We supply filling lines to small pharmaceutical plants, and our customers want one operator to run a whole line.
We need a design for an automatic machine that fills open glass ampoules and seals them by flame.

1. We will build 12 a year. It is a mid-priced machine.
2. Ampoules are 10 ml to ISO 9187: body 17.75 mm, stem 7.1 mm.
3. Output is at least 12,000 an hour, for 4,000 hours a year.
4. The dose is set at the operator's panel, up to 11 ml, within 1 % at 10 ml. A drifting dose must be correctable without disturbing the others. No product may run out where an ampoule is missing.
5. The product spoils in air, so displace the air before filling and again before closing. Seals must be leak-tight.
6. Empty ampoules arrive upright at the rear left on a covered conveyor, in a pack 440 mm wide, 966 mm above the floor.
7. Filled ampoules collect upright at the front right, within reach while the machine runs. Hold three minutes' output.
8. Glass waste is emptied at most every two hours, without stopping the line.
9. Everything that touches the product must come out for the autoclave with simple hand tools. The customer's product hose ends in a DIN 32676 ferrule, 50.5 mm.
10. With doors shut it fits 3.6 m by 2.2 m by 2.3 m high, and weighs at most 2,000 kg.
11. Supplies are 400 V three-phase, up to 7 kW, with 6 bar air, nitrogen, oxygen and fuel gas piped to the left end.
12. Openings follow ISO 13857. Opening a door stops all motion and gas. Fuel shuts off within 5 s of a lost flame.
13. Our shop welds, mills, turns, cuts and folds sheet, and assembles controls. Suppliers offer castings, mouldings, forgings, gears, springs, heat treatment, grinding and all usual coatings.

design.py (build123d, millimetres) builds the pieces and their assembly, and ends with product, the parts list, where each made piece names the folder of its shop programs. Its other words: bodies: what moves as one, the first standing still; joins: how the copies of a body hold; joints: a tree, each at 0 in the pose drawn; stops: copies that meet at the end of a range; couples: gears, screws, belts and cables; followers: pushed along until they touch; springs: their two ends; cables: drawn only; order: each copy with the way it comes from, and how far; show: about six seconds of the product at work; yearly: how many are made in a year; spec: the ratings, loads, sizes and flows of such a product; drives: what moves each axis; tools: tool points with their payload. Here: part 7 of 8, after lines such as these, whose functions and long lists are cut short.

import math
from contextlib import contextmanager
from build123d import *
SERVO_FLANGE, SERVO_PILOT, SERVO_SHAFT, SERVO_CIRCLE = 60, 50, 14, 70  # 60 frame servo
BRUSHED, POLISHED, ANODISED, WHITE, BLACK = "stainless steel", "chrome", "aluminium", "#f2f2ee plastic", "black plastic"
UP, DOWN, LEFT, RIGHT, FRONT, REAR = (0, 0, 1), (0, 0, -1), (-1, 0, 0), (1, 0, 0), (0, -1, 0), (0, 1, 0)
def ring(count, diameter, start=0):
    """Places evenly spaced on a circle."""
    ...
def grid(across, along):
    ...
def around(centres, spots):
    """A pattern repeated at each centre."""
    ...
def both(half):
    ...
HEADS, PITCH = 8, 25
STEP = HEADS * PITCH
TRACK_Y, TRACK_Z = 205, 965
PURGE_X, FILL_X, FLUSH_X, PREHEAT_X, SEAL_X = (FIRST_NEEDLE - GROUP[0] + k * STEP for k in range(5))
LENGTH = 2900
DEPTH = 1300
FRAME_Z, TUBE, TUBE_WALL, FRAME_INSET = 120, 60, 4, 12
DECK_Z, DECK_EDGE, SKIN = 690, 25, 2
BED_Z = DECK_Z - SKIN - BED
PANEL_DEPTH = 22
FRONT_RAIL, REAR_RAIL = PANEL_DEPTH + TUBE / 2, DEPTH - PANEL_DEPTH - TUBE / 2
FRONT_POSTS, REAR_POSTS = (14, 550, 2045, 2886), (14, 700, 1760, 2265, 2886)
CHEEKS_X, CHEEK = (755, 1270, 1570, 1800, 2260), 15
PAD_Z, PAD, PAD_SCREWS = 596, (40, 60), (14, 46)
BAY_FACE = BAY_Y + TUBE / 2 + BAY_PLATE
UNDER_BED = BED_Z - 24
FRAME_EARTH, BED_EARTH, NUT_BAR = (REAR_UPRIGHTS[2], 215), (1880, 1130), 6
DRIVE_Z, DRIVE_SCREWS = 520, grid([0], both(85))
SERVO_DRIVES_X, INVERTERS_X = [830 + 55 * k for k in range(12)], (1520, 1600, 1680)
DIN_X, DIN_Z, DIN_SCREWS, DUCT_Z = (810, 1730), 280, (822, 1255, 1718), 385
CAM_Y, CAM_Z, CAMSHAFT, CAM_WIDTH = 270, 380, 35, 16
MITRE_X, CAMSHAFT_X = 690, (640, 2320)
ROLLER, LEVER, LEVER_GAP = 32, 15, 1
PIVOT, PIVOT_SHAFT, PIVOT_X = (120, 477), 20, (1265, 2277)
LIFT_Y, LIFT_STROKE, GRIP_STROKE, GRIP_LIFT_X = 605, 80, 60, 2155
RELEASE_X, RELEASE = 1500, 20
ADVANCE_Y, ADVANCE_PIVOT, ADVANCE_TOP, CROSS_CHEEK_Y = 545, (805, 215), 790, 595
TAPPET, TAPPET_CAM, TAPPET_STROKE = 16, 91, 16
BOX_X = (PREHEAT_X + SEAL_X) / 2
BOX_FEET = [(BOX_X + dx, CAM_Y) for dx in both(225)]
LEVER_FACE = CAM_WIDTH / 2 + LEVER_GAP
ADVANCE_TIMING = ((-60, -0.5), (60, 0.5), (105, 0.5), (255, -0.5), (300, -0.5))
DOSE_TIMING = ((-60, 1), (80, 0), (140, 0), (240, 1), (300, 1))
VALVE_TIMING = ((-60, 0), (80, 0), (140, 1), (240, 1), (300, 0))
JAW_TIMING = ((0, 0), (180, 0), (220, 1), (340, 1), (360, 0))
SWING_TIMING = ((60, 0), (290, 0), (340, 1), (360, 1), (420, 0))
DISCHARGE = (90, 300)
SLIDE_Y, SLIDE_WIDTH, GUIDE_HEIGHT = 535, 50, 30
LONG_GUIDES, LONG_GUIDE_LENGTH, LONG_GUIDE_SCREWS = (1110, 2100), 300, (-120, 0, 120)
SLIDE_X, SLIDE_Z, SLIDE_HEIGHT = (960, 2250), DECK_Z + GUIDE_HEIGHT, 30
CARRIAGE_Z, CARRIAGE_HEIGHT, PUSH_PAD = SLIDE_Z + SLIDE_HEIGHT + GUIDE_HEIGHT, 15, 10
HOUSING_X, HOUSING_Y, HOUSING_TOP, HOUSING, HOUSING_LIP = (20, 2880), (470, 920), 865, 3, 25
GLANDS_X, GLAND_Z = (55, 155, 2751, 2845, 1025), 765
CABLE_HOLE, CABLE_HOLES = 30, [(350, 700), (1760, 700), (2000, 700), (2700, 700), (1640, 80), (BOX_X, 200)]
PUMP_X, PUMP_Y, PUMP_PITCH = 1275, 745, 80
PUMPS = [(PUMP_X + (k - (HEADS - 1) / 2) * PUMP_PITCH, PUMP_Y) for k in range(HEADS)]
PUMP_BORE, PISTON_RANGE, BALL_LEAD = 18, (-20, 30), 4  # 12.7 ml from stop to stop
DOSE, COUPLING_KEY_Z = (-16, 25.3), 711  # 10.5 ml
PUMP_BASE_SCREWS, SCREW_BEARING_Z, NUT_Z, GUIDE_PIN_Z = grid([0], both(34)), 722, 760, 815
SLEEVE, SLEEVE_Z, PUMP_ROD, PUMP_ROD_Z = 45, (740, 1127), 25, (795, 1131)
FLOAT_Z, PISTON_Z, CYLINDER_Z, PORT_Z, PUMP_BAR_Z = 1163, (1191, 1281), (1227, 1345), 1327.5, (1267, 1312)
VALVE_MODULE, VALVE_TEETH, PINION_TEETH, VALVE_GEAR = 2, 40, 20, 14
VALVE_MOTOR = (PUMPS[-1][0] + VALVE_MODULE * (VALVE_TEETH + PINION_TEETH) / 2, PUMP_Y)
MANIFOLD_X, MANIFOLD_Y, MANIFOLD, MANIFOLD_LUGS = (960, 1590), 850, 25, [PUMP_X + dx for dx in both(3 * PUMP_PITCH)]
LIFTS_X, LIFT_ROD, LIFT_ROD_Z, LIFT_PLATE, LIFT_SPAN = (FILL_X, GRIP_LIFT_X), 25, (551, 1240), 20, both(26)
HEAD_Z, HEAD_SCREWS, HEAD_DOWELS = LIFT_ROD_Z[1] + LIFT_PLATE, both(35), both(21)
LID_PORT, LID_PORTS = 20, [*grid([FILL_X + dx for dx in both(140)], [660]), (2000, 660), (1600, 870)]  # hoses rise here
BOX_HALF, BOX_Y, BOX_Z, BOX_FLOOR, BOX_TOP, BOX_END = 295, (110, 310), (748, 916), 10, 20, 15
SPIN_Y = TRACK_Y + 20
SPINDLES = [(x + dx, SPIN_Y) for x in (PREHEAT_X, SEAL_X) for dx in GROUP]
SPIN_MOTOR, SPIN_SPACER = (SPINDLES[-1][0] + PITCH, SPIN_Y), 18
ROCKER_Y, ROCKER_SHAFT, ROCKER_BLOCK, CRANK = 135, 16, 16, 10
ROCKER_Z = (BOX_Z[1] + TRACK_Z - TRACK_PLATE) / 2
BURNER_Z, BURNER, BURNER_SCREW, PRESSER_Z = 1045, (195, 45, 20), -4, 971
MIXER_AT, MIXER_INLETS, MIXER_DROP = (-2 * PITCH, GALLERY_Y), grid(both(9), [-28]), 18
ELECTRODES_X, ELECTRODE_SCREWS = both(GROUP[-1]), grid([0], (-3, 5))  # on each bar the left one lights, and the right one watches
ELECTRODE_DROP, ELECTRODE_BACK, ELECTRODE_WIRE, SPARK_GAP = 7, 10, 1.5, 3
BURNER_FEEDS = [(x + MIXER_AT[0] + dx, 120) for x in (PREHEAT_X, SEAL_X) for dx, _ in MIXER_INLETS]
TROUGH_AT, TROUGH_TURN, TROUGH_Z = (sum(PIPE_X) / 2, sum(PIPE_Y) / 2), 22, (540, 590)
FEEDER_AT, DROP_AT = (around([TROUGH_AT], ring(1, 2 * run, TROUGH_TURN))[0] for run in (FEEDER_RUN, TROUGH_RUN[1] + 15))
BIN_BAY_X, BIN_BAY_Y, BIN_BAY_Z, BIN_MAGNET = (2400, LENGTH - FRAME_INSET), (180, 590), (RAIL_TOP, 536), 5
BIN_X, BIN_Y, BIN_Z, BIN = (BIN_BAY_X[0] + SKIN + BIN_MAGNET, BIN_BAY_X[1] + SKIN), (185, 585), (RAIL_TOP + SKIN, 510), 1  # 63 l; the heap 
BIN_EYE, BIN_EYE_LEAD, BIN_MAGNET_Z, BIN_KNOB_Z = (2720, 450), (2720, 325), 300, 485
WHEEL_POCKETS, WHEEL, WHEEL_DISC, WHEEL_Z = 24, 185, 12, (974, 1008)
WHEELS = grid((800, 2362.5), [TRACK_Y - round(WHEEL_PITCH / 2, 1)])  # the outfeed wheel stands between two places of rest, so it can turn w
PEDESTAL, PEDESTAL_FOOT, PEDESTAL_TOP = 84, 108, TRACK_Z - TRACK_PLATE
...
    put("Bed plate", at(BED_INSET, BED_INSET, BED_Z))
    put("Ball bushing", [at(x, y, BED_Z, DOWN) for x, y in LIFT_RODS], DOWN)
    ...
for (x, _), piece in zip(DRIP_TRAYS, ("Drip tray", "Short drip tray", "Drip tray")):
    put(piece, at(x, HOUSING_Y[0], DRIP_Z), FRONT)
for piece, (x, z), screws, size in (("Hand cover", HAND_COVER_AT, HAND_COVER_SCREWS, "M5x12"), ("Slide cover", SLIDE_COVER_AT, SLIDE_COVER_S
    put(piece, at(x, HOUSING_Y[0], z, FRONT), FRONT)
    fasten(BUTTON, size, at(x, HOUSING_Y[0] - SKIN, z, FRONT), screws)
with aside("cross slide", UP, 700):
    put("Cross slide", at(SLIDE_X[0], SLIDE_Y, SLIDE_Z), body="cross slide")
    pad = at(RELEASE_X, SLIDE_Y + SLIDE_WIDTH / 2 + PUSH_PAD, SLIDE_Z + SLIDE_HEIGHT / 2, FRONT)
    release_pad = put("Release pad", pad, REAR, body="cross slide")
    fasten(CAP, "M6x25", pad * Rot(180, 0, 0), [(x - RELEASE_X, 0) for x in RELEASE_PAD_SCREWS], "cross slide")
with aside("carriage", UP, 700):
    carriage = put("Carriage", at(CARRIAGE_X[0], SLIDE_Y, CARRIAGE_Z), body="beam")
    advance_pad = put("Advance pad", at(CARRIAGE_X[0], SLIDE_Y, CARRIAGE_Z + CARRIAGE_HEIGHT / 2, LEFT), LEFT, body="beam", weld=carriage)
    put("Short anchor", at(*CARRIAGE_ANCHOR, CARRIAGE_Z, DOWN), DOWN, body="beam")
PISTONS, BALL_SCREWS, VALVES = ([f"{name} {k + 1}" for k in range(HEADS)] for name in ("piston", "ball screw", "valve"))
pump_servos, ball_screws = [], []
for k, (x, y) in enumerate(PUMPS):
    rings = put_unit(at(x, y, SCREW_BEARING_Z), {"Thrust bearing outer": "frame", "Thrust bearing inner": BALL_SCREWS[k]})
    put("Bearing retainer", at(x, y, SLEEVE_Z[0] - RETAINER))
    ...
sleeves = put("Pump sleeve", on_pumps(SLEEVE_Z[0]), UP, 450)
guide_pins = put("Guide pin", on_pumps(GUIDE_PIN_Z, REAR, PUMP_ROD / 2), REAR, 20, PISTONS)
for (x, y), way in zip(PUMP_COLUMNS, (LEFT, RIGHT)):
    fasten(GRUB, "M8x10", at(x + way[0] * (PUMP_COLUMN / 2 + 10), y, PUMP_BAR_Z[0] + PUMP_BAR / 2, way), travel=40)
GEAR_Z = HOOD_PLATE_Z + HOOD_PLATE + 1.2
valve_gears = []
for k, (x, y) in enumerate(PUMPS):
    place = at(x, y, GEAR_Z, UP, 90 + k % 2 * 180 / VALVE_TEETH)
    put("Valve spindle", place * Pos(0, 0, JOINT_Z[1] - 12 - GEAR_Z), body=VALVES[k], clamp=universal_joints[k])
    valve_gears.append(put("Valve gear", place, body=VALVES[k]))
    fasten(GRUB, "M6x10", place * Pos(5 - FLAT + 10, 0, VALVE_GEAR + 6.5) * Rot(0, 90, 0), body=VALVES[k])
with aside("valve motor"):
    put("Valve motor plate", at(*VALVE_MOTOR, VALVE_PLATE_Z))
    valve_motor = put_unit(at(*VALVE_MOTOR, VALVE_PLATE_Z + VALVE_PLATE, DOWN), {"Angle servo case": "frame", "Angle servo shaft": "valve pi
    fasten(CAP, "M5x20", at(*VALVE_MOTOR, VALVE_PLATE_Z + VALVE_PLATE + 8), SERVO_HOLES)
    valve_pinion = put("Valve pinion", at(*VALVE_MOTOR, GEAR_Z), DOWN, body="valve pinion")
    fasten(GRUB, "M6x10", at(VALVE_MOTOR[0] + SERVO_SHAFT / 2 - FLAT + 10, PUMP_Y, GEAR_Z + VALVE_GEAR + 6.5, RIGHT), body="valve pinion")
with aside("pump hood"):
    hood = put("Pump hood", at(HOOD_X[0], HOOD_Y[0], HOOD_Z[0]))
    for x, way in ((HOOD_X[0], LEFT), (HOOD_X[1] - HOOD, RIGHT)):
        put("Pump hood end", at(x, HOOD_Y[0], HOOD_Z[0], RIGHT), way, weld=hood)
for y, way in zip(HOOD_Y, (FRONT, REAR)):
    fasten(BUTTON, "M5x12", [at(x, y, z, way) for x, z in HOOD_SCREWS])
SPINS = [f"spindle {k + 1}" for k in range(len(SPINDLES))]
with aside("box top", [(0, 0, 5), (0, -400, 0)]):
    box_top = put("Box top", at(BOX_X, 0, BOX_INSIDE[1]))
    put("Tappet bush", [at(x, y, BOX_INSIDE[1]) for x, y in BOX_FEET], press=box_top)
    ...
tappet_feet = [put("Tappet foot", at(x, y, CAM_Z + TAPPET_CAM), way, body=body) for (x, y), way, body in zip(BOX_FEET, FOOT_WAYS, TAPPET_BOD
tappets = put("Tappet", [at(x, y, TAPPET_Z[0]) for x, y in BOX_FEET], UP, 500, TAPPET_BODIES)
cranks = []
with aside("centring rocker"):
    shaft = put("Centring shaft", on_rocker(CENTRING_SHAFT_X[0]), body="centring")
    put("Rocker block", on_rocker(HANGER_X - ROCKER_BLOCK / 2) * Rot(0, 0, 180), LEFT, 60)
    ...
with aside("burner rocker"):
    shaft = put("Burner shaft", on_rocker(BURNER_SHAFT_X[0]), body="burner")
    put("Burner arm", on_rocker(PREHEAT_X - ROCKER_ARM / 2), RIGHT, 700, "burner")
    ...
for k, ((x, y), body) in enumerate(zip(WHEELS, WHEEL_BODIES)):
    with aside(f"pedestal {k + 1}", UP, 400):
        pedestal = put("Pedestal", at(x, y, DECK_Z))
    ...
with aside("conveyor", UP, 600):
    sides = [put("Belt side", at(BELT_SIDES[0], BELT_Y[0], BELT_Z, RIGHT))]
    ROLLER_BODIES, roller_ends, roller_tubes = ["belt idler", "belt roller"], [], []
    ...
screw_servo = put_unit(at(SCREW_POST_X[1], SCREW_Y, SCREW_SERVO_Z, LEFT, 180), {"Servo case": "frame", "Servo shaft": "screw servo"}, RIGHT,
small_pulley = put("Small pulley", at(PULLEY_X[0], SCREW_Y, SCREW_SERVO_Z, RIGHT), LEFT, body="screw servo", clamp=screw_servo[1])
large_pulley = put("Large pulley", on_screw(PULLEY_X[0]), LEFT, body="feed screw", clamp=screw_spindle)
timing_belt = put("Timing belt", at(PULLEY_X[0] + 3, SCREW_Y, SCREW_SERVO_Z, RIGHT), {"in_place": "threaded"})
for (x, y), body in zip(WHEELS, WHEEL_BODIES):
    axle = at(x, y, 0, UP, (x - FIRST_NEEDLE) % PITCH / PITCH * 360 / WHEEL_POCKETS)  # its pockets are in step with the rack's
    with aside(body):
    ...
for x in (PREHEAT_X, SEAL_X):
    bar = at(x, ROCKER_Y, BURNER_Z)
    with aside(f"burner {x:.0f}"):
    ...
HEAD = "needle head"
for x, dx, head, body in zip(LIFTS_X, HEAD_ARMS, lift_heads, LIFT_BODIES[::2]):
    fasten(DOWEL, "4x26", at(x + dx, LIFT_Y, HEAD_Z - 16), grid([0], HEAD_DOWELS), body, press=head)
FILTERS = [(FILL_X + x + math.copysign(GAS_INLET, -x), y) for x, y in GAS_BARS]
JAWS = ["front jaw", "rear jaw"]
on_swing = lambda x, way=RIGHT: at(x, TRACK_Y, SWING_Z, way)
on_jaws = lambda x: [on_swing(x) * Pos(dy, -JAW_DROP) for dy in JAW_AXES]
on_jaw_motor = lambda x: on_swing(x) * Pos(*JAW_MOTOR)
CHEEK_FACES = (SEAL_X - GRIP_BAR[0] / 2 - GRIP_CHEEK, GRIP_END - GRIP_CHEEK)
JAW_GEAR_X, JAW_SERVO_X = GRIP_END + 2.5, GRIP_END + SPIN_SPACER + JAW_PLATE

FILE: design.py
with aside("gripper head"):
    put("Gripper arm", on_swing(GRIP_ARM_X), body="gripper head")
    swing_actuator = put_unit(on_swing(GRIP_ARM_X + GRIP_ARM), {"Swing actuator case": "gripper head", "Swing actuator shaft": "gripper swing"}, RIGHT)
    fasten(SUNK, "M6x35", on_swing(GRIP_ARM_X, LEFT), DRUM_SCREWS, "gripper head")
    with aside("gripper", LEFT):
        gripper_bar = put("Gripper bar", at(SEAL_X, TRACK_Y, SWING_Z), body="gripper swing")
        for piece, x, way in zip(("Gripper cheek", "Motor cheek"), CHEEK_FACES, (LEFT, RIGHT)):
            cheek = put(piece, on_swing(x), way, body="gripper swing", weld=gripper_bar)
            put("Jaw bush", on_jaws(x), way, body="gripper swing", press=cheek)
        put("Heat shield", at(CHEEK_FACES[1], TRACK_Y, SWING_Z + MOTOR_CHEEK_SOLE), DOWN, body="gripper swing", weld=cheek)
        jaw_bars, jaw_combs = [], []
        for dy, body, spin in zip(JAW_AXES[::-1], JAWS[::-1], (180, 0)):
            jaw = at(SEAL_X, TRACK_Y + dy, SWING_Z - JAW_DROP, UP, spin) * Rot(JAW_TILT, 0, 0)
            with aside(body, FRONT):
                jaw_bars.insert(0, put("Jaw bar", jaw, body=body))
                face = jaw * Pos(0, -JAW_BAR / 2, 0) * Rot(90, 0, 0)
                jaw_combs.insert(0, put("Jaw comb", face, facing(face), body=body))
                fasten(BUTTON, "M4x8", face * Pos(0, 0, FINGER), JAW_SCREWS, body)
        journals = fasten(DOWEL, "6x35", [place * Rot(0, 180, 0) for place in on_jaws(SEAL_X - JAW_HALF + 13)], body=JAWS, press=jaw_bars)
        wheel_journal = fasten(DOWEL, "6x35", on_jaws(SEAL_X + JAW_HALF - 13), body=JAWS, press=jaw_bars)[1]
        jaw_gears = [put("Jaw gear", place * Rot(0, 0, k * 180 / JAW_TEETH), LEFT, 30, JAWS[k], press=journals[k]) for k, place in enumerate(on_jaws(CHEEK_FACES[0] - JAW_GEAR - 0.5))]
        jaw_wheel = put("Jaw wheel", on_jaws(JAW_GEAR_X)[1] * Rot(0, 0, JAW_LEAN), RIGHT, 30, JAWS[1], press=wheel_journal)
        put("Motor spacer", [on_jaw_motor(GRIP_END) * Pos(*spot) for spot in JAW_POSTS], RIGHT, 30, "gripper swing")
        with aside("jaw servo", RIGHT, 60):
            put("Jaw motor plate", on_jaw_motor(JAW_SERVO_X - JAW_PLATE), body="gripper swing")
            jaw_actuator = put_unit(on_jaw_motor(JAW_SERVO_X) * Rot(0, 180, 0), {"Jaw actuator case": "gripper swing", "Jaw actuator shaft": "jaw motor"}, RIGHT, 40)
            fasten(BUTTON, "M3x12", on_jaw_motor(JAW_SERVO_X - JAW_PLATE) * Rot(0, 180, 0), JAW_MOTOR_SCREWS, "gripper swing")
            jaw_pinion = put("Jaw gear", on_jaw_motor(JAW_GEAR_X) * Rot(0, 0, JAW_LEAN + 180 / JAW_TEETH), LEFT, 30, "jaw motor", press=jaw_actuator[1])  # shrunk on warm, which spares the gearbox
        fasten(CAP, "M5x35", on_jaw_motor(JAW_SERVO_X), JAW_POSTS, "gripper swing")
    grip_pin = fasten(DOWEL, "6x35", at(CHEEK_FACES[1] - GRIP_PIN, TRACK_Y - 17.5, SWING_Z, REAR), body="gripper swing", press=gripper_bar)
    join("press", grip_pin, swing_actuator[1])
fasten(CAP, "M6x35", [at(x + dx, LIFT_Y, LIFT_ROD_Z[1], DOWN) for x, dx in zip(LIFTS_X, HEAD_ARMS)], grid([0], HEAD_SCREWS), LIFT_BODIES[::2])


# ----- Cabinet panels
put("Panel rest", [at(x, 0, PANEL_Z[0]) for (x0, x1), _ in FRONT_PANELS.values() for x in (x0 + REST_INSET, x1 - REST_INSET)], FRONT, weld=front_rail)
for name, ((x0, x1), latches) in FRONT_PANELS.items():
    with aside(name.lower(), FRONT):
        panel = put(name, at(x0, 0, PANEL_Z[0]))
        if name in SWITCH_LEADS:
            put("Hose grommet", at(SWITCH_LEADS[name][0], 0, SWITCH_LEADS[name][1], FRONT), FRONT, 20, snap=panel)
        else:
            put("Nameplate", at(NAMEPLATE_X[0], 0, NAMEPLATE_Z[0], FRONT), FRONT)
            fasten(BUTTON, "M3x12", at(0, -PANEL, 0, FRONT), NAMEPLATE_SCREWS)
    if len(latches) == 1:
        fasten(BUTTON, "M5x12", [at(x, PEG_Y, PANEL_Z[0] - 6, DOWN) for x in (x0 + REST_INSET, x1 - REST_INSET)])
    put("Latch", [at(x, 0, LATCH_Z, FRONT) for x in latches], FRONT, 100, snap=panel)
    for x in latches:
        tongue = at(x, PANEL_DEPTH + TUBE, LATCH_Z, REAR, 180 * (2 * x > x0 + x1))
        put("Latch tongue", tongue, REAR, 20)
        fasten(BUTTON, "M6x12", tongue * Pos(0, 0, 4))
for name, (first, _) in REAR_PANELS.items():
    with aside(name.lower(), REAR):
        put(name, at(REAR_SEAMS[first], REAR_FACE, PANEL_Z[0], FRONT))
        if name == "Bay panel":
            put("Fan", at(FAN_AT[0], REAR_FACE - SKIN, FAN_AT[1], FRONT), FRONT)
            fasten(BUTTON, "M4x8", at(FAN_AT[0], REAR_FACE, FAN_AT[1], REAR), FAN_SCREWS)
    fasten(BUTTON, "M4x8", [at(x, REAR_FACE, z, REAR) for x, z in rear_panel_screws(name)])
put("Panel gland", [at(x, REAR_FACE, z, REAR) for x, z in (MAINS_AT, TANK_PORT)], REAR, 30, snap=["Bay panel-1", "Infeed rear panel-1"])
put("Isolator handle", at(ISOLATOR_AT[0], REAR_FACE, ISOLATOR_AT[1], REAR), REAR, 170, snap="Bay panel-1")
for piece, x, way in (("End panel", FRAME_INSET - SKIN, LEFT), ("Bin panel", LENGTH - FRAME_INSET + SKIN, RIGHT)):
    panel = put(piece, at(x - SKIN * (way == RIGHT), END_PANEL_Y[0], PANEL_Z[0], RIGHT), [(19 * way[0], 0, 0), (0, 300, 0)])
    fasten(BUTTON, "M4x8", [at(x, y, z, way) for y, z in END_PANEL_SCREWS])
    put("Panel gland", at(x, *END_PORT, way), way, 30, snap=panel)
with aside("bin", RIGHT, 600):
    bin_floor = put("Bin floor", at(*BIN_AT, BIN_Z[0]))
    bin_walls = [put("Bin", at(*BIN_AT, BIN_Z[0] + BIN, UP, spin), weld=bin_floor) for spin in (0, 180)]
    join("weld", *bin_walls)
    put("Star knob", at(BIN_X[1], BIN_AT[1], BIN_KNOB_Z, RIGHT), RIGHT, 40)
    fasten(NUT, "M10", at(BIN_X[1] - BIN, BIN_AT[1], BIN_KNOB_Z, LEFT))
join("rests", bin_floor, bin_shelf)
join("magnet", bin_magnets, bin_walls[0])


# ----- Tray
TIE_AT = (-12, EDGE_Z - 37)
with aside("tray frame", FRONT):
    tie = put("Tray tie", at(TRAY_BRACKETS[0] + TRAY_BRACKET / 2, *TIE_AT, RIGHT))
    for x, way in zip(TRAY_BRACKETS, (LEFT, RIGHT)):
        put("Tray bracket", at(x - TRAY_BRACKET / 2, 0, EDGE_Z, RIGHT), way, weld=tie)
    under_tie = at(TRAY_SOCKET[0], TIE_AT[0] - 1, TIE_AT[1] - 10, DOWN)
    put("Tray socket", under_tie, DOWN)
    fasten(BUTTON, "M4x16", under_tie * Pos(0, 0, 7), grid(SWITCHES[1][1], [0]))
fasten(CAP, "M10x40", [at(x, -22, EDGE_Z, FRONT) for x in TRAY_BRACKETS])
fasten(CAP, "M5x35", [at(x, y, PEDESTAL_TOP - 20, DOWN) for x, y in TRAY_BOLTS])
FULL_SWITCH = at(TRAY_BRACKETS[0], TRAY_BRACKET_END, TRAY_UNDER - 10, FRONT)
put("Full switch", FULL_SWITCH, FRONT, 30)
fasten(BUTTON, "M5x25", FULL_SWITCH * Pos(0, 0, 14))


# ----- Guard: the panes drop into the posts' slots, and the top frame closes them in
DOORS, post_at = ["infeed door", "main door"], {}
for xs, y, out in ((FRONT_POSTS, 0, FRONT), (REAR_POSTS, DEPTH, REAR)):
    for x in xs:
        bracket = at(x, y, POST_Z[0], UP, 90 * out[1])
        with aside(f"post bracket {x} {y}", out):
            put("Post leg", bracket, weld=put("Post foot", bracket))
    fasten(CAP, "M8x30", [at(x, y + out[1] * POST_LEG, PAD_Z + z, out) for x in xs for z in PAD_SCREWS])
    for x in xs:
        piece = "Arm post" if (x, out) == (FRONT_POSTS[-1], FRONT) else "Door post"
        post_at[x, y + out[1] * POST_OUT] = put(piece, at(x, y + out[1] * POST_OUT, POST_Z[0], UP, 180 * (out == REAR and x != REAR_POSTS[1])))
    fasten(BUTTON, "M10x60", [at(x, y + out[1] * POST_OUT, POST_Z[0] - POST_FOOT[1], DOWN) for x in xs])
put("Tray pane", at(FRONT_POSTS[2], POSTS_Y[0], POST_Z[0], FRONT), UP, 1400)
put("Tray", at(TRAY_X[0], TRAY_Y[0], TRAY_UNDER), [(0, -20, 0), (0, 0, 100)])
fasten(SUNK, "M4x12", at(0, 0, TRACK_Z), grid(TRAY_BRACKETS, TRAY_SCREWS_Y))
with aside("back stop", UP, 100):
    back_stop = put("Back stop", at(sum(TRAY_X) / 2, BACK_STOP_Y, TRACK_Z), body="back stop")
    put("Stop magnet", at(STOP_MAGNET_X, BACK_STOP_Y - BACK_STOP[1] / 2, TRACK_Z + 1), DOWN, 20, "back stop", press=back_stop)
put("Side pane", [at(x, POSTS_Y[0], DECK_Z, RIGHT) for x in (FRONT_POSTS[0], FRONT_POSTS[-1])], UP, 1400)
for name, x in REAR_PANES.items():
    put(name, at(x, POSTS_Y[1], POST_Z[0], FRONT), UP, 1400)
hinges, door_panes, door_switches = [], [], []
for (x, y), body, piece, size, (switch_x, screws) in zip(HINGE_AXES, DOORS, ("Infeed door", "Main door"), ("Narrow", "Wide"), SWITCHES):
    door_switches.append(put(size + " switch", at(switch_x, 0, EDGE_Z, FRONT), FRONT))
    fasten(BUTTON, "M4x16", at(switch_x, -7, EDGE_Z, FRONT), grid(screws, [0]))
    hinges.append([put_unit(at(x, y, z), {"Hinge post leaf": "frame", "Hinge door leaf": body}, FRONT) for z in HINGES_Z])
    fasten(BUTTON, "M5x25", [at(x - 2, POSTS_Y[0], z + dz, RIGHT) for z in HINGES_Z for dz in HINGE_POST_SCREWS])
    door_panes.append(put(piece, at(x, DOOR_BACK, DOOR_Z[0], FRONT), UP, 1400, body))
    fasten(BUTTON, "M5x12", [at(x + dx, DOOR_BACK, z + dz, REAR) for z in HINGES_Z for dx, dz in HINGE_DOOR_SCREWS], body=body)
    put(size + " key", at(switch_x, DOOR_BACK, KEY_Z, REAR), DOWN, 60, body)
    fasten(BUTTON, "M4x16", at(switch_x, DOOR_BACK - PANE, KEY_Z, FRONT), grid(screws, [0]), body)

for piece, (spot, spin, span, foot, heights) in POST_DOORS.items():
    post, body, back = at(*spot, 0, UP, spin), piece.lower(), DOOR_BACK - POSTS_Y[0]
    switch, key = post * at(span - PROFILE / 2, 0, POST_SWITCH_Z, LEFT), post * at(span - KEY_INSET, back, POST_SWITCH_Z, REAR, 90)
    door_switches.append(put("Post switch", switch, facing(switch), 30))
    fasten(BUTTON, "M5x25", switch * Pos(0, 0, 4), POST_SWITCH_SCREWS)
    hinges.append([put_unit(post * Pos(*HINGE_AT, z), {"Hinge post leaf": "frame", "Hinge door leaf": body}, facing(post * at(0, 0, 0, FRONT))) for z in heights])
    fasten(BUTTON, "M5x25", [post * at(HINGE_AT[0] - 2, 0, z + dz, RIGHT) for z in heights for dz in HINGE_POST_SCREWS])
    door_panes.append(put(piece, post * at(0, back, foot, FRONT), UP, 1400, body))
    fasten(BUTTON, "M5x12", [post * at(HINGE_AT[0] + dx, back, z + dz, REAR) for z in heights for dx, dz in HINGE_DOOR_SCREWS], body=body)
    put("Wide key", key, facing(key), 30, body)
    fasten(BUTTON, "M4x16", post * at(span - KEY_INSET, back - PANE, POST_SWITCH_Z, FRONT), KEY_SCREWS, body)
    DOORS.append(body)
    HINGE_AXES.append(tuple((post * Pos(*HINGE_AT)).position)[:2])
put("Narrow key", [at(x, DOOR_BACK, CATCH_KEY_Z, REAR) for x in CATCHES_X], REAR, 30, DOORS[1])
fasten(BUTTON, "M4x16", at(0, DOOR_BACK - PANE, 0, FRONT), CATCH_KEY_SCREWS, DOORS[1])
on_post = lambda z, out=0: at(FRONT_POSTS[-1], POSTS_Y[0] - PROFILE / 2 - out, z, FRONT)
put("Post plate", on_post(POST_PLATE_Z), FRONT, 20)
fasten(BUTTON, "M3x12", on_post(POST_PLATE_Z, SKIN), POST_PLATE_SCREWS)
fasten(STUD, "M6x45", on_post(POST_KNOB_Z, 16))
fasten(KNURLED, "M6", on_post(POST_KNOB_Z))
RAIL_Z = GUARD_TOP - PROFILE / 2
put("Front top rail", at(RAIL_START, POSTS_Y[0], RAIL_Z, RIGHT, -90))
put("Rear top rail", at(RAIL_START, POSTS_Y[1], RAIL_Z, RIGHT, 90))
fasten(BUTTON, "M10x60", at(0, 0, GUARD_TOP), [*grid(FRONT_POSTS, POSTS_Y[:1]), *grid(REAR_POSTS, POSTS_Y[1:])])
catches = [at(x, POSTS_Y[0] + PROFILE / 2, RAIL_Z, REAR) for x in CATCHES_X]
put("Door catch", catches, REAR, 40)
fasten(BUTTON, "M5x25", [place * Pos(0, 0, 4) for place in catches], grid(CATCH_SCREWS, [0]))
put("Side top rail", [at(x, POSTS_Y[0] + PROFILE / 2, RAIL_Z, REAR, spin) for x, spin in ((FRONT_POSTS[0], 90), (FRONT_POSTS[-1], -90))])
INSIDE_X, INSIDE_Y = (FRONT_POSTS[0] + PROFILE / 2, FRONT_POSTS[-1] - PROFILE / 2), (POSTS_Y[0] + PROFILE / 2, POSTS_Y[1] - PROFILE / 2)
corners = [at(INSIDE_X[i], INSIDE_Y[j], RAIL_Z, UP, 90 * k) for k, (i, j) in enumerate(((0, 0), (1, 0), (1, 1), (0, 1)))]
put("Corner bracket", corners)
for corner in corners:
    fasten(CAP, "M6x25", corner * Pos(4, CORNER_SCREW) * Rot(0, 90, 0))
    fasten(CAP, "M6x25", corner * Pos(CORNER_SCREW, 4) * Rot(-90, 0, 0))


# ----- Pendant
with aside("pendant arm", UP, 200):
    pendant_arm = put("Pendant arm", at(*ARM_FOOT, SOCKET_SEAT, UP, ARM_HEADING))
    put("Pendant flange", at(*ARM_HEAD, PENDANT_Z[1]), DOWN, weld=pendant_arm)
    with aside("arm stay", DOWN, 1200):
        put("Arm stay", at(STAY_FACE, POSTS_Y[0], ARM_CLAMP_Z[0], RIGHT), LEFT, weld=put("Arm ring", at(*ARM_FOOT, ARM_CLAMP_Z[0])))
    put("Buffer ring", at(*ARM_FOOT, BUFFER_Z[0]), DOWN, 1200, press=pendant_arm)
fasten(GRUB, "M8x10", [at(ARM_FOOT[0], ARM_FOOT[1] + ARM_TUBE / 2 + 10, z, REAR) for z in SOCKET_SCREWS])
fasten(CAP, "M6x25", [at(STAY_FACE + ARM_STAY, POSTS_Y[0], ARM_CLAMP_Z[0] + dz, RIGHT) for dz in ARM_CLAMP_SCREWS])
pendant, roof = at(*ARM_HEAD, PENDANT_Z[0]), at(*ARM_HEAD, PENDANT_Z[1] - PENDANT_SHEET)
with aside("pendant box", DOWN, 50):
    shell = put("Pendant shell", pendant)
    put("Pendant strip", [pendant * Pos(x, PENDANT_PLAN[0][1]) for x, _ in PENDANT_SCREWS[::3]], FRONT, weld=shell)
    pendant_floor = put("Pendant floor", pendant, DOWN, weld=shell)
    pendant_roof = put("Pendant roof", roof, weld=shell)
fasten(BUTTON, "M6x12", roof * Rot(0, 180, 0), PENDANT_FLANGE_SCREWS)
put("Hose grommet", [roof * Pos(*spot) * Rot(0, 180, 0) for spot in ROOF_PORTS], DOWN, 20, snap=pendant_roof)
TOWER_PARTS = ("Tower foot", "Tower pole", "Green tier", "Amber tier", "Red tier")
put_bonded(roof * Pos(*TOWER_AT, PENDANT_SHEET), TOWER_PARTS)
fasten(BUTTON, "M4x8", roof * Pos(*TOWER_AT) * Rot(0, 180, 0), TOWER_SCREWS)
PENDANT_FACE = ARM_HEAD[1] - PENDANT[1] / 2
on_pendant = lambda dx, z, out=0: at(ARM_HEAD[0] + dx, PENDANT_FACE - out, z, FRONT)
pendant_front = put("Pendant front", on_pendant(0, PENDANT_Z[0], -PENDANT_SHEET), FRONT)
fasten(BUTTON, "M4x8", on_pendant(0, PENDANT_Z[0]), PENDANT_SCREWS)
join("snap", put_bonded(on_pendant(0, SCREEN_Z), ("Touch panel case", "Touch panel glass"), FRONT, 60)[0], pendant_front)
for piece, x in zip(("Selector", "Start button", "Stop button", "Emergency stop"), BUTTONS_X):
    put(piece, on_pendant(x, BUTTONS_Z), FRONT, 60, snap=pendant_front)
put("USB socket", on_pendant(*USB_AT), FRONT, 40, snap=pendant_front)
put("Hose grommet", pendant * Rot(0, 180, 0), DOWN, 20, snap=pendant_floor)


# ----- Axes
JOINTS, COUPLES, FOLLOWERS, STOPS, DRIVES = [], [], [], [], []


def joint(body, kind, point, axis, span=None, on="frame", name=None, **more):
    JOINTS.append({"name": name or body, "type": kind, "on": on, "moves": body, "at": point, "axis": axis, **({"range": span} if span else {}), **more})


def follow(body, between, toward):
    FOLLOWERS.append({"joint": body, "between": between, "toward": toward})


def couple(follower, driver, between, **how):
    COUPLES.append({"follows": follower, "drive": driver, "between": between, **how})


def drive(name, by, rated, peak, speed, brake=False):
    DRIVES.append({"joint": name, "by": by, "rated": rated, "peak": peak, "speed": speed, "brake": brake})


def within(*ends):
    """A follower's range: its stroke, and a little room at each end."""
    room = abs(ends[1] - ends[0]) / 50
    return [round(min(ends) - room, 1), round(max(ends) + room, 1)]


joint("camshaft", "hinge", (CHEEKS_X[2], CAM_Y, CAM_Z), RIGHT)
drive("camshaft", main_motor, 105, 190, 280, True)  # 0.75 kW at 1400 rpm, 30:1, 68 %
joint("cross shaft", "hinge", (MITRE_X, ADVANCE_Y, CAM_Z), FRONT)
couple("cross shaft", "camshaft", mitre[:0:-1], ratio=1, unit=True)
for (body, (_, x, arm)), cam_copy, along, travel in zip(LEVERS.items(), (cams[0], cams[1], cams[4]), (1, 0, 1), (-LIFT_STROKE, RELEASE, -GRIP_STROKE)):
    joint(body, "hinge", (x + LEVER_FACE + LEVER / 2, *PIVOT), RIGHT, within(0, swing(arm, along, travel)))
    follow(body, [rollers[body][0], cam_copy], -1)
joint("advance lever", "hinge", (ADVANCE_PIVOT[0], ADVANCE_FACE + LEVER / 2, ADVANCE_PIVOT[1]), FRONT, within(*(swing(ADVANCE_ARM, 0, end) for end in both(STEP / 2))))
follow("advance lever", [advance_rollers[0], advance_cam], 1)
joint("cross slide", "slide", (RELEASE_X, SLIDE_Y, SLIDE_Z), REAR, within(0, RELEASE))
follow("cross slide", [release_pad, rollers["release lever"][1]], 1)
joint("beam", "slide", (LONG_GUIDES[0], SLIDE_Y, CARRIAGE_Z), RIGHT, within(*both(STEP / 2)), "cross slide")
follow("beam", [advance_pad, advance_rollers[1]], -1)
for body, lever_body, x, foot, stroke in zip(LIFT_BODIES[::2], ("needle lever", "gripper lever"), LIFTS_X, lift_feet, (LIFT_STROKE, GRIP_STROKE)):
    joint(body, "slide", (x, LIFT_Y, DECK_Z), UP, within(0, -stroke))
    follow(body, [foot, rollers[lever_body][1]], -1)
for k, body in enumerate(("centring", "burner")):
    joint(body + " tappet", "slide", (*BOX_FEET[k], BOX_Z[0]), UP, within(0, -TAPPET_STROKE))
    follow(body + " tappet", [tappet_feet[k], cams[2 + k]], -1)
    joint(body, "hinge", (BOX_FEET[k][0], ROCKER_Y, ROCKER_Z), RIGHT, within(0, swing((CAM_Y - ROCKER_Y, 0), 1, -TAPPET_STROKE)))
    follow(body, [cranks[k], tappets[k]], -1)
for k, spot in enumerate(PUMPS):
    joint(PISTONS[k], "slide", (*spot, SLEEVE_Z[1]), UP, PISTON_RANGE)
    joint(BALL_SCREWS[k], "hinge", (*spot, SCREW_BEARING_Z), DOWN)
    couple(BALL_SCREWS[k], PISTONS[k], ball_screws[k], ratio=360 / BALL_LEAD, unit=True)
    drive(PISTONS[k], pump_servos[k], 1795, 5380, 200, True)  # 1.27 N m on a lead of 4, 90 %
    STOPS += [{"joint": PISTONS[k], "at": end, "between": [guide_pins[k], sleeves[k]]} for end in PISTON_RANGE]
    joint(VALVES[k], "hinge", (*spot, PORT_Z), UP, [0, 180] if k == HEADS - 1 else None)
for k in range(HEADS - 1, 0, -1):
    couple(VALVES[k - 1], VALVES[k], valve_gears[k - 1:k + 1], ratio=-1)
joint("valve pinion", "hinge", (*VALVE_MOTOR, GEAR_Z), UP)
couple("valve pinion", VALVES[-1], [valve_pinion, valve_gears[-1]], ratio=-VALVE_TEETH / PINION_TEETH)
drive(VALVES[-1], valve_motor, 11, 33, 900)  # 0.64 N m, 10:1 and 2:1, 88 %
for body, spot in zip([*SPINS, "spin motor"], [*SPINDLES, SPIN_MOTOR]):
    joint(body, "hinge", (*spot, BOX_Z[1]), UP)
for k in range(len(SPINS), 0, -1):
    couple(SPINS[k - 1], [*SPINS, "spin motor"][k], spin_gears[k - 1:k + 1], ratio=-1)
drive("spin motor", spin_motor, 1, 2, 8100)
for body, spot, motor in zip(WHEEL_BODIES, WHEELS, wheel_motors):
    joint(body, "hinge", (*spot, PEDESTAL_TOP), DOWN)
    drive(body, motor, 12, 36, 1800)  # 1.27 N m, 10:1, 95 %; the drive trips at 7 N m, 75 N at the rim, for glass and fingers
joint("feed screw", "hinge", (SCREW_POST_X[1], SCREW_Y, SCREW_Z), LEFT)
joint("screw servo", "hinge", (SCREW_POST_X[1], SCREW_Y, SCREW_SERVO_Z), LEFT)
couple("screw servo", "feed screw", [small_pulley, large_pulley], belt=timing_belt)
drive("feed screw", screw_servo, 2.4, 7.2, 9000, True)  # 1.27 N m at 3000 rpm, 2:1, 95 %
for body, y in zip(ROLLER_BODIES, BELT_Y):
    joint(body, "hinge", (BELT_X[0], y, BELT_Z), RIGHT)
couple(*ROLLER_BODIES, roller_tubes, belt=mesh_belt)
joint("belt take-up", "hinge", (BELT_X[0], TAKE_UP_Y, TAKE_UP_Z), RIGHT)
couple("belt take-up", "belt roller", [take_up[1], roller_tubes[1]], belt=mesh_belt, crossed=True)
drive("belt roller", belt_motor, 60, 90, 13.5)  # the gearbox's rating; 0.5 m a minute
joint("gripper swing", "hinge", (GRIP_ARM_X, TRACK_Y, SWING_Z), LEFT, [0, SWING], "gripper head")
drive("gripper swing", swing_actuator, 24, 24, 300)
for body, dy, span in zip(JAWS, JAW_AXES, (None, [0, JAW_CLOSE])):
    joint(body, "hinge", (SEAL_X, TRACK_Y + dy, SWING_Z - JAW_DROP), LEFT, span, "gripper swing")
couple(*JAWS, jaw_gears, ratio=-1)
joint("jaw motor", "hinge", (JAW_SERVO_X, TRACK_Y + JAW_MOTOR[0], SWING_Z + JAW_MOTOR[1]), LEFT, on="gripper swing")
couple("jaw motor", JAWS[1], [jaw_pinion, jaw_wheel], ratio=-JAW_WHEEL / JAW_TEETH)
drive(JAWS[1], jaw_actuator, 6, 6, 85)  # 3 N m, 3.5:1 and 95 % give 10, which its driver limits to 6; sixteen fingers need 3.9
joint("back stop", "slide", (sum(TRAY_X) / 2, BACK_STOP_Y, TRACK_Z), FRONT, [0, BACK_STOP_Y - TRAY_Y[0]], loose=True)
for body, spot, pane_copy, switch, (leaves, *_) in zip(DOORS, HINGE_AXES, door_panes, door_switches, hinges):
    joint(body, "hinge", (*spot, HINGES_Z[0]), DOWN, [0, DOOR_SWING], holds_by="hand")  # shut, the switch's magnet holds it
    post = post_at[min(post_at, key=lambda axis: math.dist(axis, spot))]
    STOPS += [{"joint": body, "at": 0, "between": [pane_copy, switch]}, {"joint": body, "at": DOOR_SWING, "between": [leaves[1], post]}]


# ----- Hoses and cables
CABLES, SILICONE, AIR_LINE, POWER, SIGNAL_LEAD = [], "#f4f4ee plastic", "black rubber", "#e07818 plastic", "grey plastic"


def lay(diameter, finish, *corners, radius=0):
    """Straight runs with rounded corners. A body's name among the corners carries those after it."""
    body, spots = "frame", []
    for corner in corners:
        if isinstance(corner, str):
            body = corner
        else:
            spots.append((body, Vector(corner)))
    legs = [b - a for (_, a), (_, b) in zip(spots, spots[1:])]
    room = [leg.length * (0.98 if k in (0, len(legs) - 1) else 0.49) for k, leg in enumerate(legs)]
    through = [(*spots[0], legs[0])]
    for k, (body, spot) in enumerate(spots[1:-1]):
        cut = min((radius or 5 * diameter) * max(math.tan(math.radians(legs[k].get_angle(legs[k + 1])) / 2), 0.4), *room[k:k + 2])
        through += [(body, spot + leg.normalized() * (side * cut), leg) for side, leg in zip((-1, 1), legs[k:k + 2])]
    through.append((*spots[-1], legs[-1]))
    CABLES.append({"d": diameter, "finish": finish, "through": [[b, [round(v, 1) for v in p], [round(v, 3) for v in w.normalized()]] for b, p, w in through]})


BARB, OVER_SLIDES, SOCKET_Y = 20, HOUSING_TOP - 30, BAY_FACE + 138
NEEDLE_TOP, ARCH = HOLDER_Z[1] + 21, 1335
for (x, y), side, group in zip(GAS_BARS, (-1, 1), (NEEDLES[:HEADS][::-1], NEEDLES[-HEADS:])):
    for k, (needle, dx) in enumerate(zip(group, GAS_OUTLETS)):
        barb, arch = (FILL_X + x + side * dx, y), ARCH - 35 * (k == 0)  # the first passes under the filter's clamp
        lay(HOSE, SILICONE, HEAD, (*needle, NEEDLE_TOP), (*needle, arch), (*barb, arch), (*barb, RISER_Z + BARB), radius=60)
for (x, y), (pump_x, _) in zip(NEEDLES[HEADS:], PUMPS):
    lay(HOSE, SILICONE, HEAD, (x, y, NEEDLE_TOP), (x, y, HOSE_EYE_Z), (x, 400, HOSE_EYE_Z), ((x + pump_x) / 2, 500, 1290 if pump_x < 1200 else 1385), "frame", (pump_x, 610, PORT_Z), (pump_x, PUMP_Y - 18 - BARB, PORT_Z), radius=60)
    lay(HOSE, SILICONE, (pump_x, MANIFOLD_Y - MANIFOLD / 2 - BARB, PORT_Z), (pump_x, PUMP_Y + 18 + BARB, PORT_Z))

METER_BACK, (METER_IN, METER_OUT) = RECESS_DEPTH + 14, (FLOWMETER_Z + z for _, z in FLOWMETER_PORTS)
VALVE_Z = BED_Z - 19
UNION_Y, UNION_Z = ROCKER_Y + MIXER_AT[1] + MIXER_INLETS[0][1], BURNER_Z - MIXER_DROP - BARB
for k, ((x, y), port, meter) in enumerate(zip(FILTERS, LID_PORTS, FLOWMETERS_X)):  # nitrogen to the filters
    hole, top, lane = (CABLE_HOLES[1][0] - 7 + 14 * k, CABLE_HOLES[1][1] - 4), FILTER_Z[1] + 21, 200 + 12 * k
    lay(6, SILICONE, (meter, METER_BACK, METER_OUT), (meter, lane, METER_OUT), (hole[0], lane, METER_OUT), (*hole, METER_OUT), (*hole, OVER_SLIDES - 60), (1720, port[1] - 10 * k, OVER_SLIDES - 10),
        (*port, OVER_SLIDES - 10), (*port, 960), (x, 420, 1130), HEAD, (x, 420, top), (x, y + 24, top))
lay(6, SILICONE, (FLOWMETERS_X[2], METER_BACK, METER_OUT), (FLOWMETERS_X[2], 230, METER_OUT), (TANK_PORT[0], 230, METER_OUT), (TANK_PORT[0], 900, METER_OUT), (TANK_PORT[0], 1100, TANK_PORT[1]),
    (TANK_PORT[0], DEPTH, TANK_PORT[1]))  # nitrogen to blanket the product's tank, whose own hose clamps to the manifold's ferrule
for k, ((x, y), meter) in enumerate(zip(BURNER_FEEDS, FLOWMETERS_X[3:])):  # fuel and oxygen to each burner's mixer, in braided hose without a joint
    hole = around(CABLE_HOLES[-1:], ring(4, 17, 135))[k]
    lay(6, BRUSHED, (meter, RECESS_DEPTH + RECESS + 5 + ARRESTOR, METER_OUT), (meter, 180 - 12 * k, METER_OUT), (hole[0] - 60, 180 - 12 * k, METER_OUT), (*hole, METER_OUT), (*hole, 800), (x, y, 850), (x, y, 955),
        "burner", (x, UNION_Y, 990), (x, UNION_Y, UNION_Z))
for k, meter in enumerate(FLOWMETERS_X):  # from the three gas valves to the meters
    x, lane = GAS_BLOCK[0] + 36 * (0 if k < 3 else 1 - 2 * (k % 2)), 530 + 8 * k
    lay(6, AIR_LINE, (x, GAS_BLOCK[1] - 25, VALVE_Z), (x, 90, VALVE_Z), (x, 90, lane), (meter - 20, 98, lane), (meter - 20, 96, METER_IN + 25), (meter, 94, METER_IN), (meter, METER_BACK, METER_IN), radius=20)
for (dy, dz), end in zip(ring(4, 8.5, 45), [*((GAS_BLOCK[0] + dx, GAS_BLOCK[1] + 25) for dx in (-36, 0, 36)), None]):  # the four supplies come in at the left end
    inlet = [(-120, END_PORT[0] + dy, 3), (-120, END_PORT[0] + dy, END_PORT[1] + dz), (400, END_PORT[0] + dy, END_PORT[1] + dz), (600, 260, VALVE_Z - 30)]
    tail = [(end[0], 260, VALVE_Z), (*end, VALVE_Z)] if end else [(AIR_VALVE_AT[0], 260, AIR_VALVE_AT[1]), (AIR_VALVE_AT[0], RECESS_DEPTH + 20, AIR_VALVE_AT[1])]
    lay(6, AIR_LINE, (-12, *inlet[1][1:]), *inlet[2:], *tail)
lay(6, AIR_LINE, (AIR_VALVE_AT[0], RECESS_DEPTH + 20, AIR_VALVE_AT[1]), (AIR_VALVE_AT[0], 360, AIR_VALVE_AT[1]), (1300, 360, UNDER_BED), (SWING_VALVE[0], 360, VALVE_Z), (SWING_VALVE[0], SWING_VALVE[1] - 25, VALVE_Z))


def up_to_gripper(dx, dy):
    x, (_, hole), (_, port) = CABLE_HOLES[2][0] + dx, CABLE_HOLES[2], LID_PORTS[2]
    return [(x, hole + dy, 620), (x, hole + dy, 750), (x, port + dy, 810), (x, port + dy, 1020), "gripper head"]


for side, angle in zip((-1, 1), SWING_PORTS):  # from the swing valve's two outlets, one to each side of the vane
    x, lane, port_x = SWING_VALVE[0] + 12 * side, 780 + 8 * side, GRIP_ARM_X + GRIP_ARM + SWING_PORT
    port, above = ((port_x, TRACK_Y + dy, SWING_Z + dz) for radius in (DRUM / 2 + SWING_PORT, 133) for dy, dz in ring(1, 2 * radius, 90 + angle))
    lay(6, AIR_LINE, (x, SWING_VALVE[1] + 25, VALVE_Z), (x, lane, VALVE_Z), (2300, lane, 605), (2100, lane - 40, 605), *up_to_gripper(-2, 3.3 * side), (2070, 335 + 15 * side, above[2]), above, port, radius=60)


def from_bay(x, z=DRIVE_Z + 35, y=SOCKET_Y):
    """Out of a socket, up over the mounting plate, and forward under the bed."""
    return [(x, y, z), (x, SOCKET_Y + 32, z), (x, SOCKET_Y + 32, UNDER_BED), (x, 940, UNDER_BED)]


def from_controller(k):
    x = RAIL_DEVICES["Controller"][0] - 88 + 16 * k
    return from_bay(x, DIN_Z, BAY_FACE + 90)


def through_deck(k, dx=0, dy=0):
    x, y = CABLE_HOLES[k]
    return [(x + dx, y + dy + 70, UNDER_BED - 10), (x + dx, y + dy, UNDER_BED - 10), (x + dx, y + dy, 790)]


SERVO_SOCKET = SERVO_FLANGE / 2 + 14
for (x, y), drive_x in zip(PUMPS, SERVO_DRIVES_X[2:]):
    lay(9, POWER, *from_bay(drive_x), (x, 860, 545), (x, y + SERVO_SOCKET, 545))
lay(9, POWER, *from_bay(SERVO_DRIVES_X[0]), (400, 800, UNDER_BED), (207, 260, 480), (207, SCREW_Y + 60, 480), (207, SCREW_Y, 490), (207, SCREW_Y, SCREW_SERVO_Z - SERVO_SOCKET))
for (x, y), drive_x, lane in zip(WHEELS, (SERVO_DRIVES_X[1], SERVO_DRIVES_X[-1]), (945, WHEELS[1][0])):
    lay(9, POWER, *from_bay(drive_x), (lane, 860, UNDER_BED), (lane, 420, UNDER_BED - 40), (x, 300, 495), (x, y + SERVO_SOCKET, 495))
lay(9, SIGNAL_LEAD, *from_bay(SERVO_DRIVES_X[-2]), *through_deck(1, 0, 7), (1700, 820, 810), (LID_PORTS[-1][0], 820, 810), (*LID_PORTS[-1], 830), (*LID_PORTS[-1], 1580), (1500, 850, 1580), (1500, PUMP_Y + 30, 1580))
lay(12, POWER, *from_bay(INVERTERS_X[1]), (1907, 800, UNDER_BED - 10), (1907, 475, 560), (1907, 475, CAM_Z + 50))
lay(7, POWER, *from_bay(INVERTERS_X[2]), (BOX_X - 20, 800, UNDER_BED), (BOX_X, 300, UNDER_BED - 20), (*CABLE_HOLES[-1], UNDER_BED - 20), (*CABLE_HOLES[-1], 797), (1980, SPIN_Y, 797), (SPIN_MOTOR[0] - SERVO_SOCKET, SPIN_Y, 797))

for k, (start, end) in enumerate(((from_controller(0), [(640, 800, 878), (GATE_X[1] - 25, 850, 1063), (GATE_X[1] - 25, GATE[0] - 30, 1063)]),
                                  (from_bay(INVERTERS_X[0]), [(660, 760, 878), (660, 840, BELT_Z - 40), (660, BELT_Y[1] - 295, BELT_Z - 40)]))):
    x, out = GLANDS_X[k], 385 + 20 * k
    lay(8, AIR_LINE, *start, *through_deck(0, 12 * k - 6), (x, 600, GLAND_Z), (x, out, GLAND_Z), (420 - 20 * k, out, GLAND_Z - 15 * k), (600 + 14 * k, out, GLAND_Z + 40), (600 + 14 * k, out, 878), (600 + 14 * k, end[0][1] - 40 * k, 878), *end)  # beside the belt
lay(5, AIR_LINE, *from_controller(1), *through_deck(3), (GLANDS_X[2], 600, GLAND_Z), (GLANDS_X[2], 410, GLAND_Z), (2700, 330, 1000), (TRAY_EYE[0], 220, TRACK_Z + 76), (TRAY_EYE[0], TRAY_EYE[1] + 9, TRACK_Z + 76), radius=60)
JAW_SOCKET = (JAW_SERVO_X + 85, TRACK_Y + JAW_MOTOR[0] + 15, SWING_Z + JAW_MOTOR[1])
lay(6, SIGNAL_LEAD, *from_controller(6), (2004, 800, 620), *up_to_gripper(4, 0), (2030, 500, 1170), (JAW_SOCKET[0], 420, 1190), "gripper swing", (JAW_SOCKET[0], 330, JAW_SOCKET[2]), JAW_SOCKET)
lay(6, SIGNAL_LEAD, *from_controller(2), (2215, 860, UNDER_BED), (2215, 690, 420), (2215, 390, CAM_Z), (CHEEKS_X[4] - 20, 360, CAM_Z), (CHEEKS_X[4] - 20, CAM_Y + 43, CAM_Z))
DUMP_COIL, SWING_COIL = around([SWING_VALVE], grid(SWING_COILS, [0]))
for k, ((x, y), lane, coil) in enumerate(((GAS_BLOCK, 950, 70), (SWING_COIL, 2560, 60))):
    lay(6, SIGNAL_LEAD, *from_controller(3 + k), (lane, 860, UNDER_BED), (lane, y + 100, 560), (x, y, 560), (x, y, BED_Z - coil))
from_relay = lambda k: from_bay(RAIL_DEVICES["Safety relay"][0] - 10 + 4 * k, DIN_Z, BAY_FACE + 115)
(LEAD_X, LEAD_Z), STRUT_X, SWITCH_FOOT = SWITCH_LEADS["Right panel"], TRAY_BRACKETS[0], POST_SWITCH_Z - POST_SWITCH[0] / 2
for k, ((x, z), lane) in enumerate(zip(SWITCH_LEADS.values(), (505, 948))):
    lay(4, SIGNAL_LEAD, *from_relay(k), (lane, 860, UNDER_BED), (lane, 400, UNDER_BED), *[(x, 400, z)] * k, (x, 240, z), (x, -18, z), (x, -18, EDGE_Z - SWITCH_HEIGHT / 2))
x, y = FRONT_POSTS[-1] - PROFILE / 2 - 10, POSTS_Y[0] + 18
lay(4, SIGNAL_LEAD, *from_relay(2), (2600, 860, UNDER_BED), (2600, 400, UNDER_BED), (LEAD_X + 2, 240, LEAD_Z), (LEAD_X + 2, y, LEAD_Z), (x, y, LEAD_Z), (x, y, SWITCH_FOOT), radius=14)  # up the post to the tray door's switch
x, y = REAR_POSTS[1] + PROFILE / 2 + 10, POSTS_Y[1] - 18
lay(4, SIGNAL_LEAD, *from_relay(4), (TANK_PORT[0] + 5, 940, UNDER_BED), (TANK_PORT[0] + 5, 1100, TANK_PORT[1]), (TANK_PORT[0] + 5, y, TANK_PORT[1]), (x, y, TANK_PORT[1]), (x, y, SWITCH_FOOT), radius=14)  # and to the pump door's
lay(4, SIGNAL_LEAD, *from_relay(3), (942, 860, UNDER_BED), (942, GAS_DETECTOR[1] + 70, UNDER_BED), (GAS_DETECTOR[0], GAS_DETECTOR[1] + 70, UNDER_BED), (GAS_DETECTOR[0], GAS_DETECTOR[1] + 25, UNDER_BED))
lay(4, SIGNAL_LEAD, *from_relay(5), (2390, 860, UNDER_BED), (2390, DUMP_COIL[1] + 20, 570), (*DUMP_COIL, 570), (*DUMP_COIL, BED_Z - 60))
SOCKET_ENDS = [(TRAY_SOCKET[0] + dx, TIE_AT[0] - 1, LEAD_Z) for dx in both(40)]
lay(3, SIGNAL_LEAD, *from_controller(7), (2606, 860, UNDER_BED), (2606, 400, UNDER_BED), (LEAD_X - 2, 240, LEAD_Z), (LEAD_X - 2, *SOCKET_ENDS[1][1:]), SOCKET_ENDS[1], radius=10)
lay(3, SIGNAL_LEAD, SOCKET_ENDS[0], (STRUT_X, *SOCKET_ENDS[0][1:]), (STRUT_X, -35, LEAD_Z), (STRUT_X, -35, 710),
    (STRUT_X, -150, TRAY_UNDER - 26), (STRUT_X, -370, TRAY_UNDER - 23), (STRUT_X, TRAY_BRACKET_END, TRAY_UNDER - 23), radius=10)  # under the bracket to the full switch
FEEDER_SOCKET, FEEDER_LEAD = (around([FEEDER_AT], ring(1, 2 * run, TROUGH_TURN))[0] for run in (65, 120))
lay(5, SIGNAL_LEAD, *from_controller(9), (2325, 860, UNDER_BED), (2325, 420, 630), (*FEEDER_LEAD, 630), (*FEEDER_SOCKET, 630))
lay(4, SIGNAL_LEAD, *from_controller(10), (BIN_EYE[0], 860, UNDER_BED), (*BIN_EYE_LEAD, UNDER_BED), (*BIN_EYE_LEAD, BIN_BAY_Z[1] - 16), (BIN_EYE[0], BIN_EYE[1] - 90, BIN_BAY_Z[1] - 16), radius=12)
EYE_GLAND = GLANDS_X[4]
lay(4, SIGNAL_LEAD, *from_controller(8), *through_deck(0, 0, -8), (560, 492, GLAND_Z + 10), (EYE_GLAND, 492, GLAND_Z), (EYE_GLAND, 400, GLAND_Z), (EYE_GLAND, 250, 830), (1130, 105, 830),
    (AMPOULE_EYE[0], 105, 880), (AMPOULE_EYE[0], 105, AMPOULE_EYE[1]), (AMPOULE_EYE[0], RAIL_Y[0] - 14, AMPOULE_EYE[1]), radius=15)
LOOM, LOOM_END, ROD_Z = CABLE_HOLES[4], (1675, 113, 975), BURNER_Z - ELECTRODE_DROP
lay(7, SILICONE, *from_bay(RAIL_DEVICES["Burner control"][0], DIN_Z, BAY_FACE + 100), (1620, 800, UNDER_BED), (1620, 300, UNDER_BED), (*LOOM, UNDER_BED), (*LOOM, LOOM_END[2]), (1650, *LOOM_END[1:]), LOOM_END, radius=21)
for x in (row + dx for row in (PREHEAT_X, SEAL_X) for dx in ELECTRODES_X):  # the loom parts behind the chute, and each lead rises in a bow to its rocking electrode
    lay(3, SILICONE, LOOM_END, (x, *LOOM_END[1:]), (x, LOOM_END[1], 1005), "burner", (x, 122, ROD_Z), (x, ROCKER_Y + ELECTRODE_BACK, ROD_Z), radius=10)
lay(8, SIGNAL_LEAD, *from_controller(5), (2780, 860, UNDER_BED), (2780, END_PORT[0], UNDER_BED), (2780, *END_PORT), (ARM_FOOT[0], *END_PORT), (*ARM_FOOT, END_PORT[1]), (*ARM_FOOT, 640), radius=26)
lay(8, SIGNAL_LEAD, (*ARM_FOOT, 640), (*ARM_FOOT, ARM_CROWN), (*ARM_HEAD, ARM_CROWN), (*ARM_HEAD, SCREEN_Z), (ARM_HEAD[0], PENDANT_FACE + 40, SCREEN_Z), radius=ARM_BEND)
for x in BUTTONS_X:
    lay(4, SIGNAL_LEAD, (*ARM_HEAD, 1600), (ARM_HEAD[0] + x, ARM_HEAD[1], BUTTONS_Z), (ARM_HEAD[0] + x, PENDANT_FACE + 45, BUTTONS_Z))
lay(4, SIGNAL_LEAD, (ARM_HEAD[0] + USB_AT[0], PENDANT_FACE + 22, USB_AT[1]), (ARM_HEAD[0] + USB_AT[0], PENDANT_FACE + 70, USB_AT[1]), (ARM_HEAD[0] + USB_AT[0], PENDANT_FACE + 70, SCREEN_Z), (ARM_HEAD[0] + USB_AT[0], PENDANT_FACE + 40, SCREEN_Z))
TOWER_SPOT = around([ARM_HEAD], [TOWER_AT])[0]
lay(4, SIGNAL_LEAD, (*ARM_HEAD, 1600), (*TOWER_SPOT, 1600), (*TOWER_SPOT, PENDANT_Z[1] + TOWER_Z[1]))
lay(4, SIGNAL_LEAD, (RAIL_DEVICES["Terminals"][0], BAY_FACE + 50, DIN_Z), (RAIL_DEVICES["Terminals"][0], 1170, DIN_Z), (FAN_AT[0], 1170, 340), (FAN_AT[0], REAR_FACE - 20, 370), (FAN_AT[0], REAR_FACE - 20, FAN_AT[1] - 60))
lay(14, AIR_LINE, (MAINS_AT[0], DEPTH + 60, MAINS_AT[1]), (MAINS_AT[0], 1190, MAINS_AT[1]), (RAIL_DEVICES["Isolator"][0], BAY_FACE + 40, 195), (RAIL_DEVICES["Isolator"][0], BAY_FACE + 40, DIN_Z - 40))
EARTH, EARTH_X, EARTH_Y, STUD_END = "#7fb520 plastic", RAIL_DEVICES["Terminals"][0] + 60, BAY_FACE + 25, REAR_RAIL - TUBE / 2 - NUT_BAR - 18
lay(6, EARTH, (RAIL_DEVICES["Isolator"][0], BAY_FACE + 40, 215), (RAIL_DEVICES["Isolator"][0] + 40, EARTH_Y, 205), (EARTH_X - 10, EARTH_Y, 205), (EARTH_X - 10, EARTH_Y, DIN_Z - 30))  # the supply's earth
lay(6, EARTH, (EARTH_X, EARTH_Y, DIN_Z - 30), (EARTH_X, EARTH_Y, FRAME_EARTH[1]), (FRAME_EARTH[0], 1130, FRAME_EARTH[1]), (FRAME_EARTH[0], STUD_END, FRAME_EARTH[1]))  # to the frame
lay(6, EARTH, (EARTH_X + 8, BAY_FACE + 50, DIN_Z), (EARTH_X + 8, 1185, DIN_Z), (*BED_EARTH, 400), (*BED_EARTH, BED_Z - 18))  # to the bed
DEVICES_X = sorted(x for xs in RAIL_DEVICES.values() for x in xs)
for x, after in zip(DEVICES_X, DEVICES_X[1:]):  # from device to device along the rail
    lay(4, AIR_LINE, (x + 6, BAY_FACE + 25, DIN_Z + 30), (x + 6, BAY_FACE + 25, DUCT_Z - 26), (after - 6, BAY_FACE + 25, DUCT_Z - 26), (after - 6, BAY_FACE + 25, DIN_Z + 30))
CHAIN_X, SUPPLY_Z, CONTACTOR_X = (*SERVO_DRIVES_X, *INVERTERS_X), DRIVE_Z - 45, RAIL_DEVICES["Contactor"][1]
lay(8, AIR_LINE, (CONTACTOR_X, BAY_FACE + 60, DIN_Z + 42), (CONTACTOR_X, BAY_FACE + 60, DUCT_Z - 30), (CHAIN_X[0] - 5, SOCKET_Y + 28, DUCT_Z), (CHAIN_X[0] - 5, SOCKET_Y + 28, SUPPLY_Z), (CHAIN_X[0] - 5, SOCKET_Y, SUPPLY_Z))
for x, after in zip(CHAIN_X, CHAIN_X[1:]):  # the supply goes from drive to drive
    lay(7, AIR_LINE, (x + 4, SOCKET_Y, SUPPLY_Z), (x + 4, SOCKET_Y + 55, SUPPLY_Z), (after - 4, SOCKET_Y + 55, SUPPLY_Z), (after - 4, SOCKET_Y, SUPPLY_Z))
BUS_X, BUS_Z = RAIL_DEVICES["Controller"][0] + 80, DRIVE_Z - 5
lay(5, SIGNAL_LEAD, (BUS_X, BAY_FACE + 90, DIN_Z), (BUS_X, SOCKET_Y + 20, DIN_Z), (CHAIN_X[-1] + 4, SOCKET_Y + 20, DUCT_Z), (CHAIN_X[-1] + 4, SOCKET_Y + 20, BUS_Z), (CHAIN_X[-1] + 4, SOCKET_Y, BUS_Z))
for x, after in zip(CHAIN_X, CHAIN_X[1:]):  # so do the motion bus and safe torque off
    lay(5, SIGNAL_LEAD, (x + 4, SOCKET_Y, BUS_Z), (x + 4, SOCKET_Y + 45, BUS_Z), (after - 4, SOCKET_Y + 45, BUS_Z), (after - 4, SOCKET_Y, BUS_Z))


CHAMBER = (*PUMPS[-1], PISTON_Z[1] + 15)


SHOW_TURNS = (0, 20, 40, 60, 90, 140, 160, 200, 240, 300, 320, 340, 360, 390, 420)


def phase(start, turn):
    """Screw and wheels step with the beam; while it returns, the outfeed wheel empties itself."""
    cycles, angle = divmod(turn + 60, 360)
    fed = 360 * HEADS * (cycles + share(ADVANCE_TIMING, min(angle - 60, 60)))
    emptied = 360 * HEADS * (cycles + max(angle - 60 - DISCHARGE[0], 0) / (DISCHARGE[1] - DISCHARGE[0]))
    move = {"camshaft": turn, "feed screw": fed, "transfer wheel": fed / WHEEL_POCKETS, "outfeed wheel": (fed + emptied) / WHEEL_POCKETS, "belt roller": turn / 20, "spin motor": 6 * turn,
            **dict.fromkeys(PISTONS, DOSE[0] + (DOSE[1] - DOSE[0]) * share(DOSE_TIMING, turn)), VALVES[-1]: 180 * share(VALVE_TIMING, turn),
            JAWS[1]: JAW_CLOSE * share(JAW_TIMING, turn), "gripper swing": SWING * share(SWING_TIMING, turn)}
    return {"move": {name: round(value, 1) for name, value in move.items()}, "seconds": round((turn - start) / 70, 2), "steady": True}


if __name__ == "__main__":
    assembly = Compound(children=[
        *copies("Long rail", make_long_rail()),  # Long rail
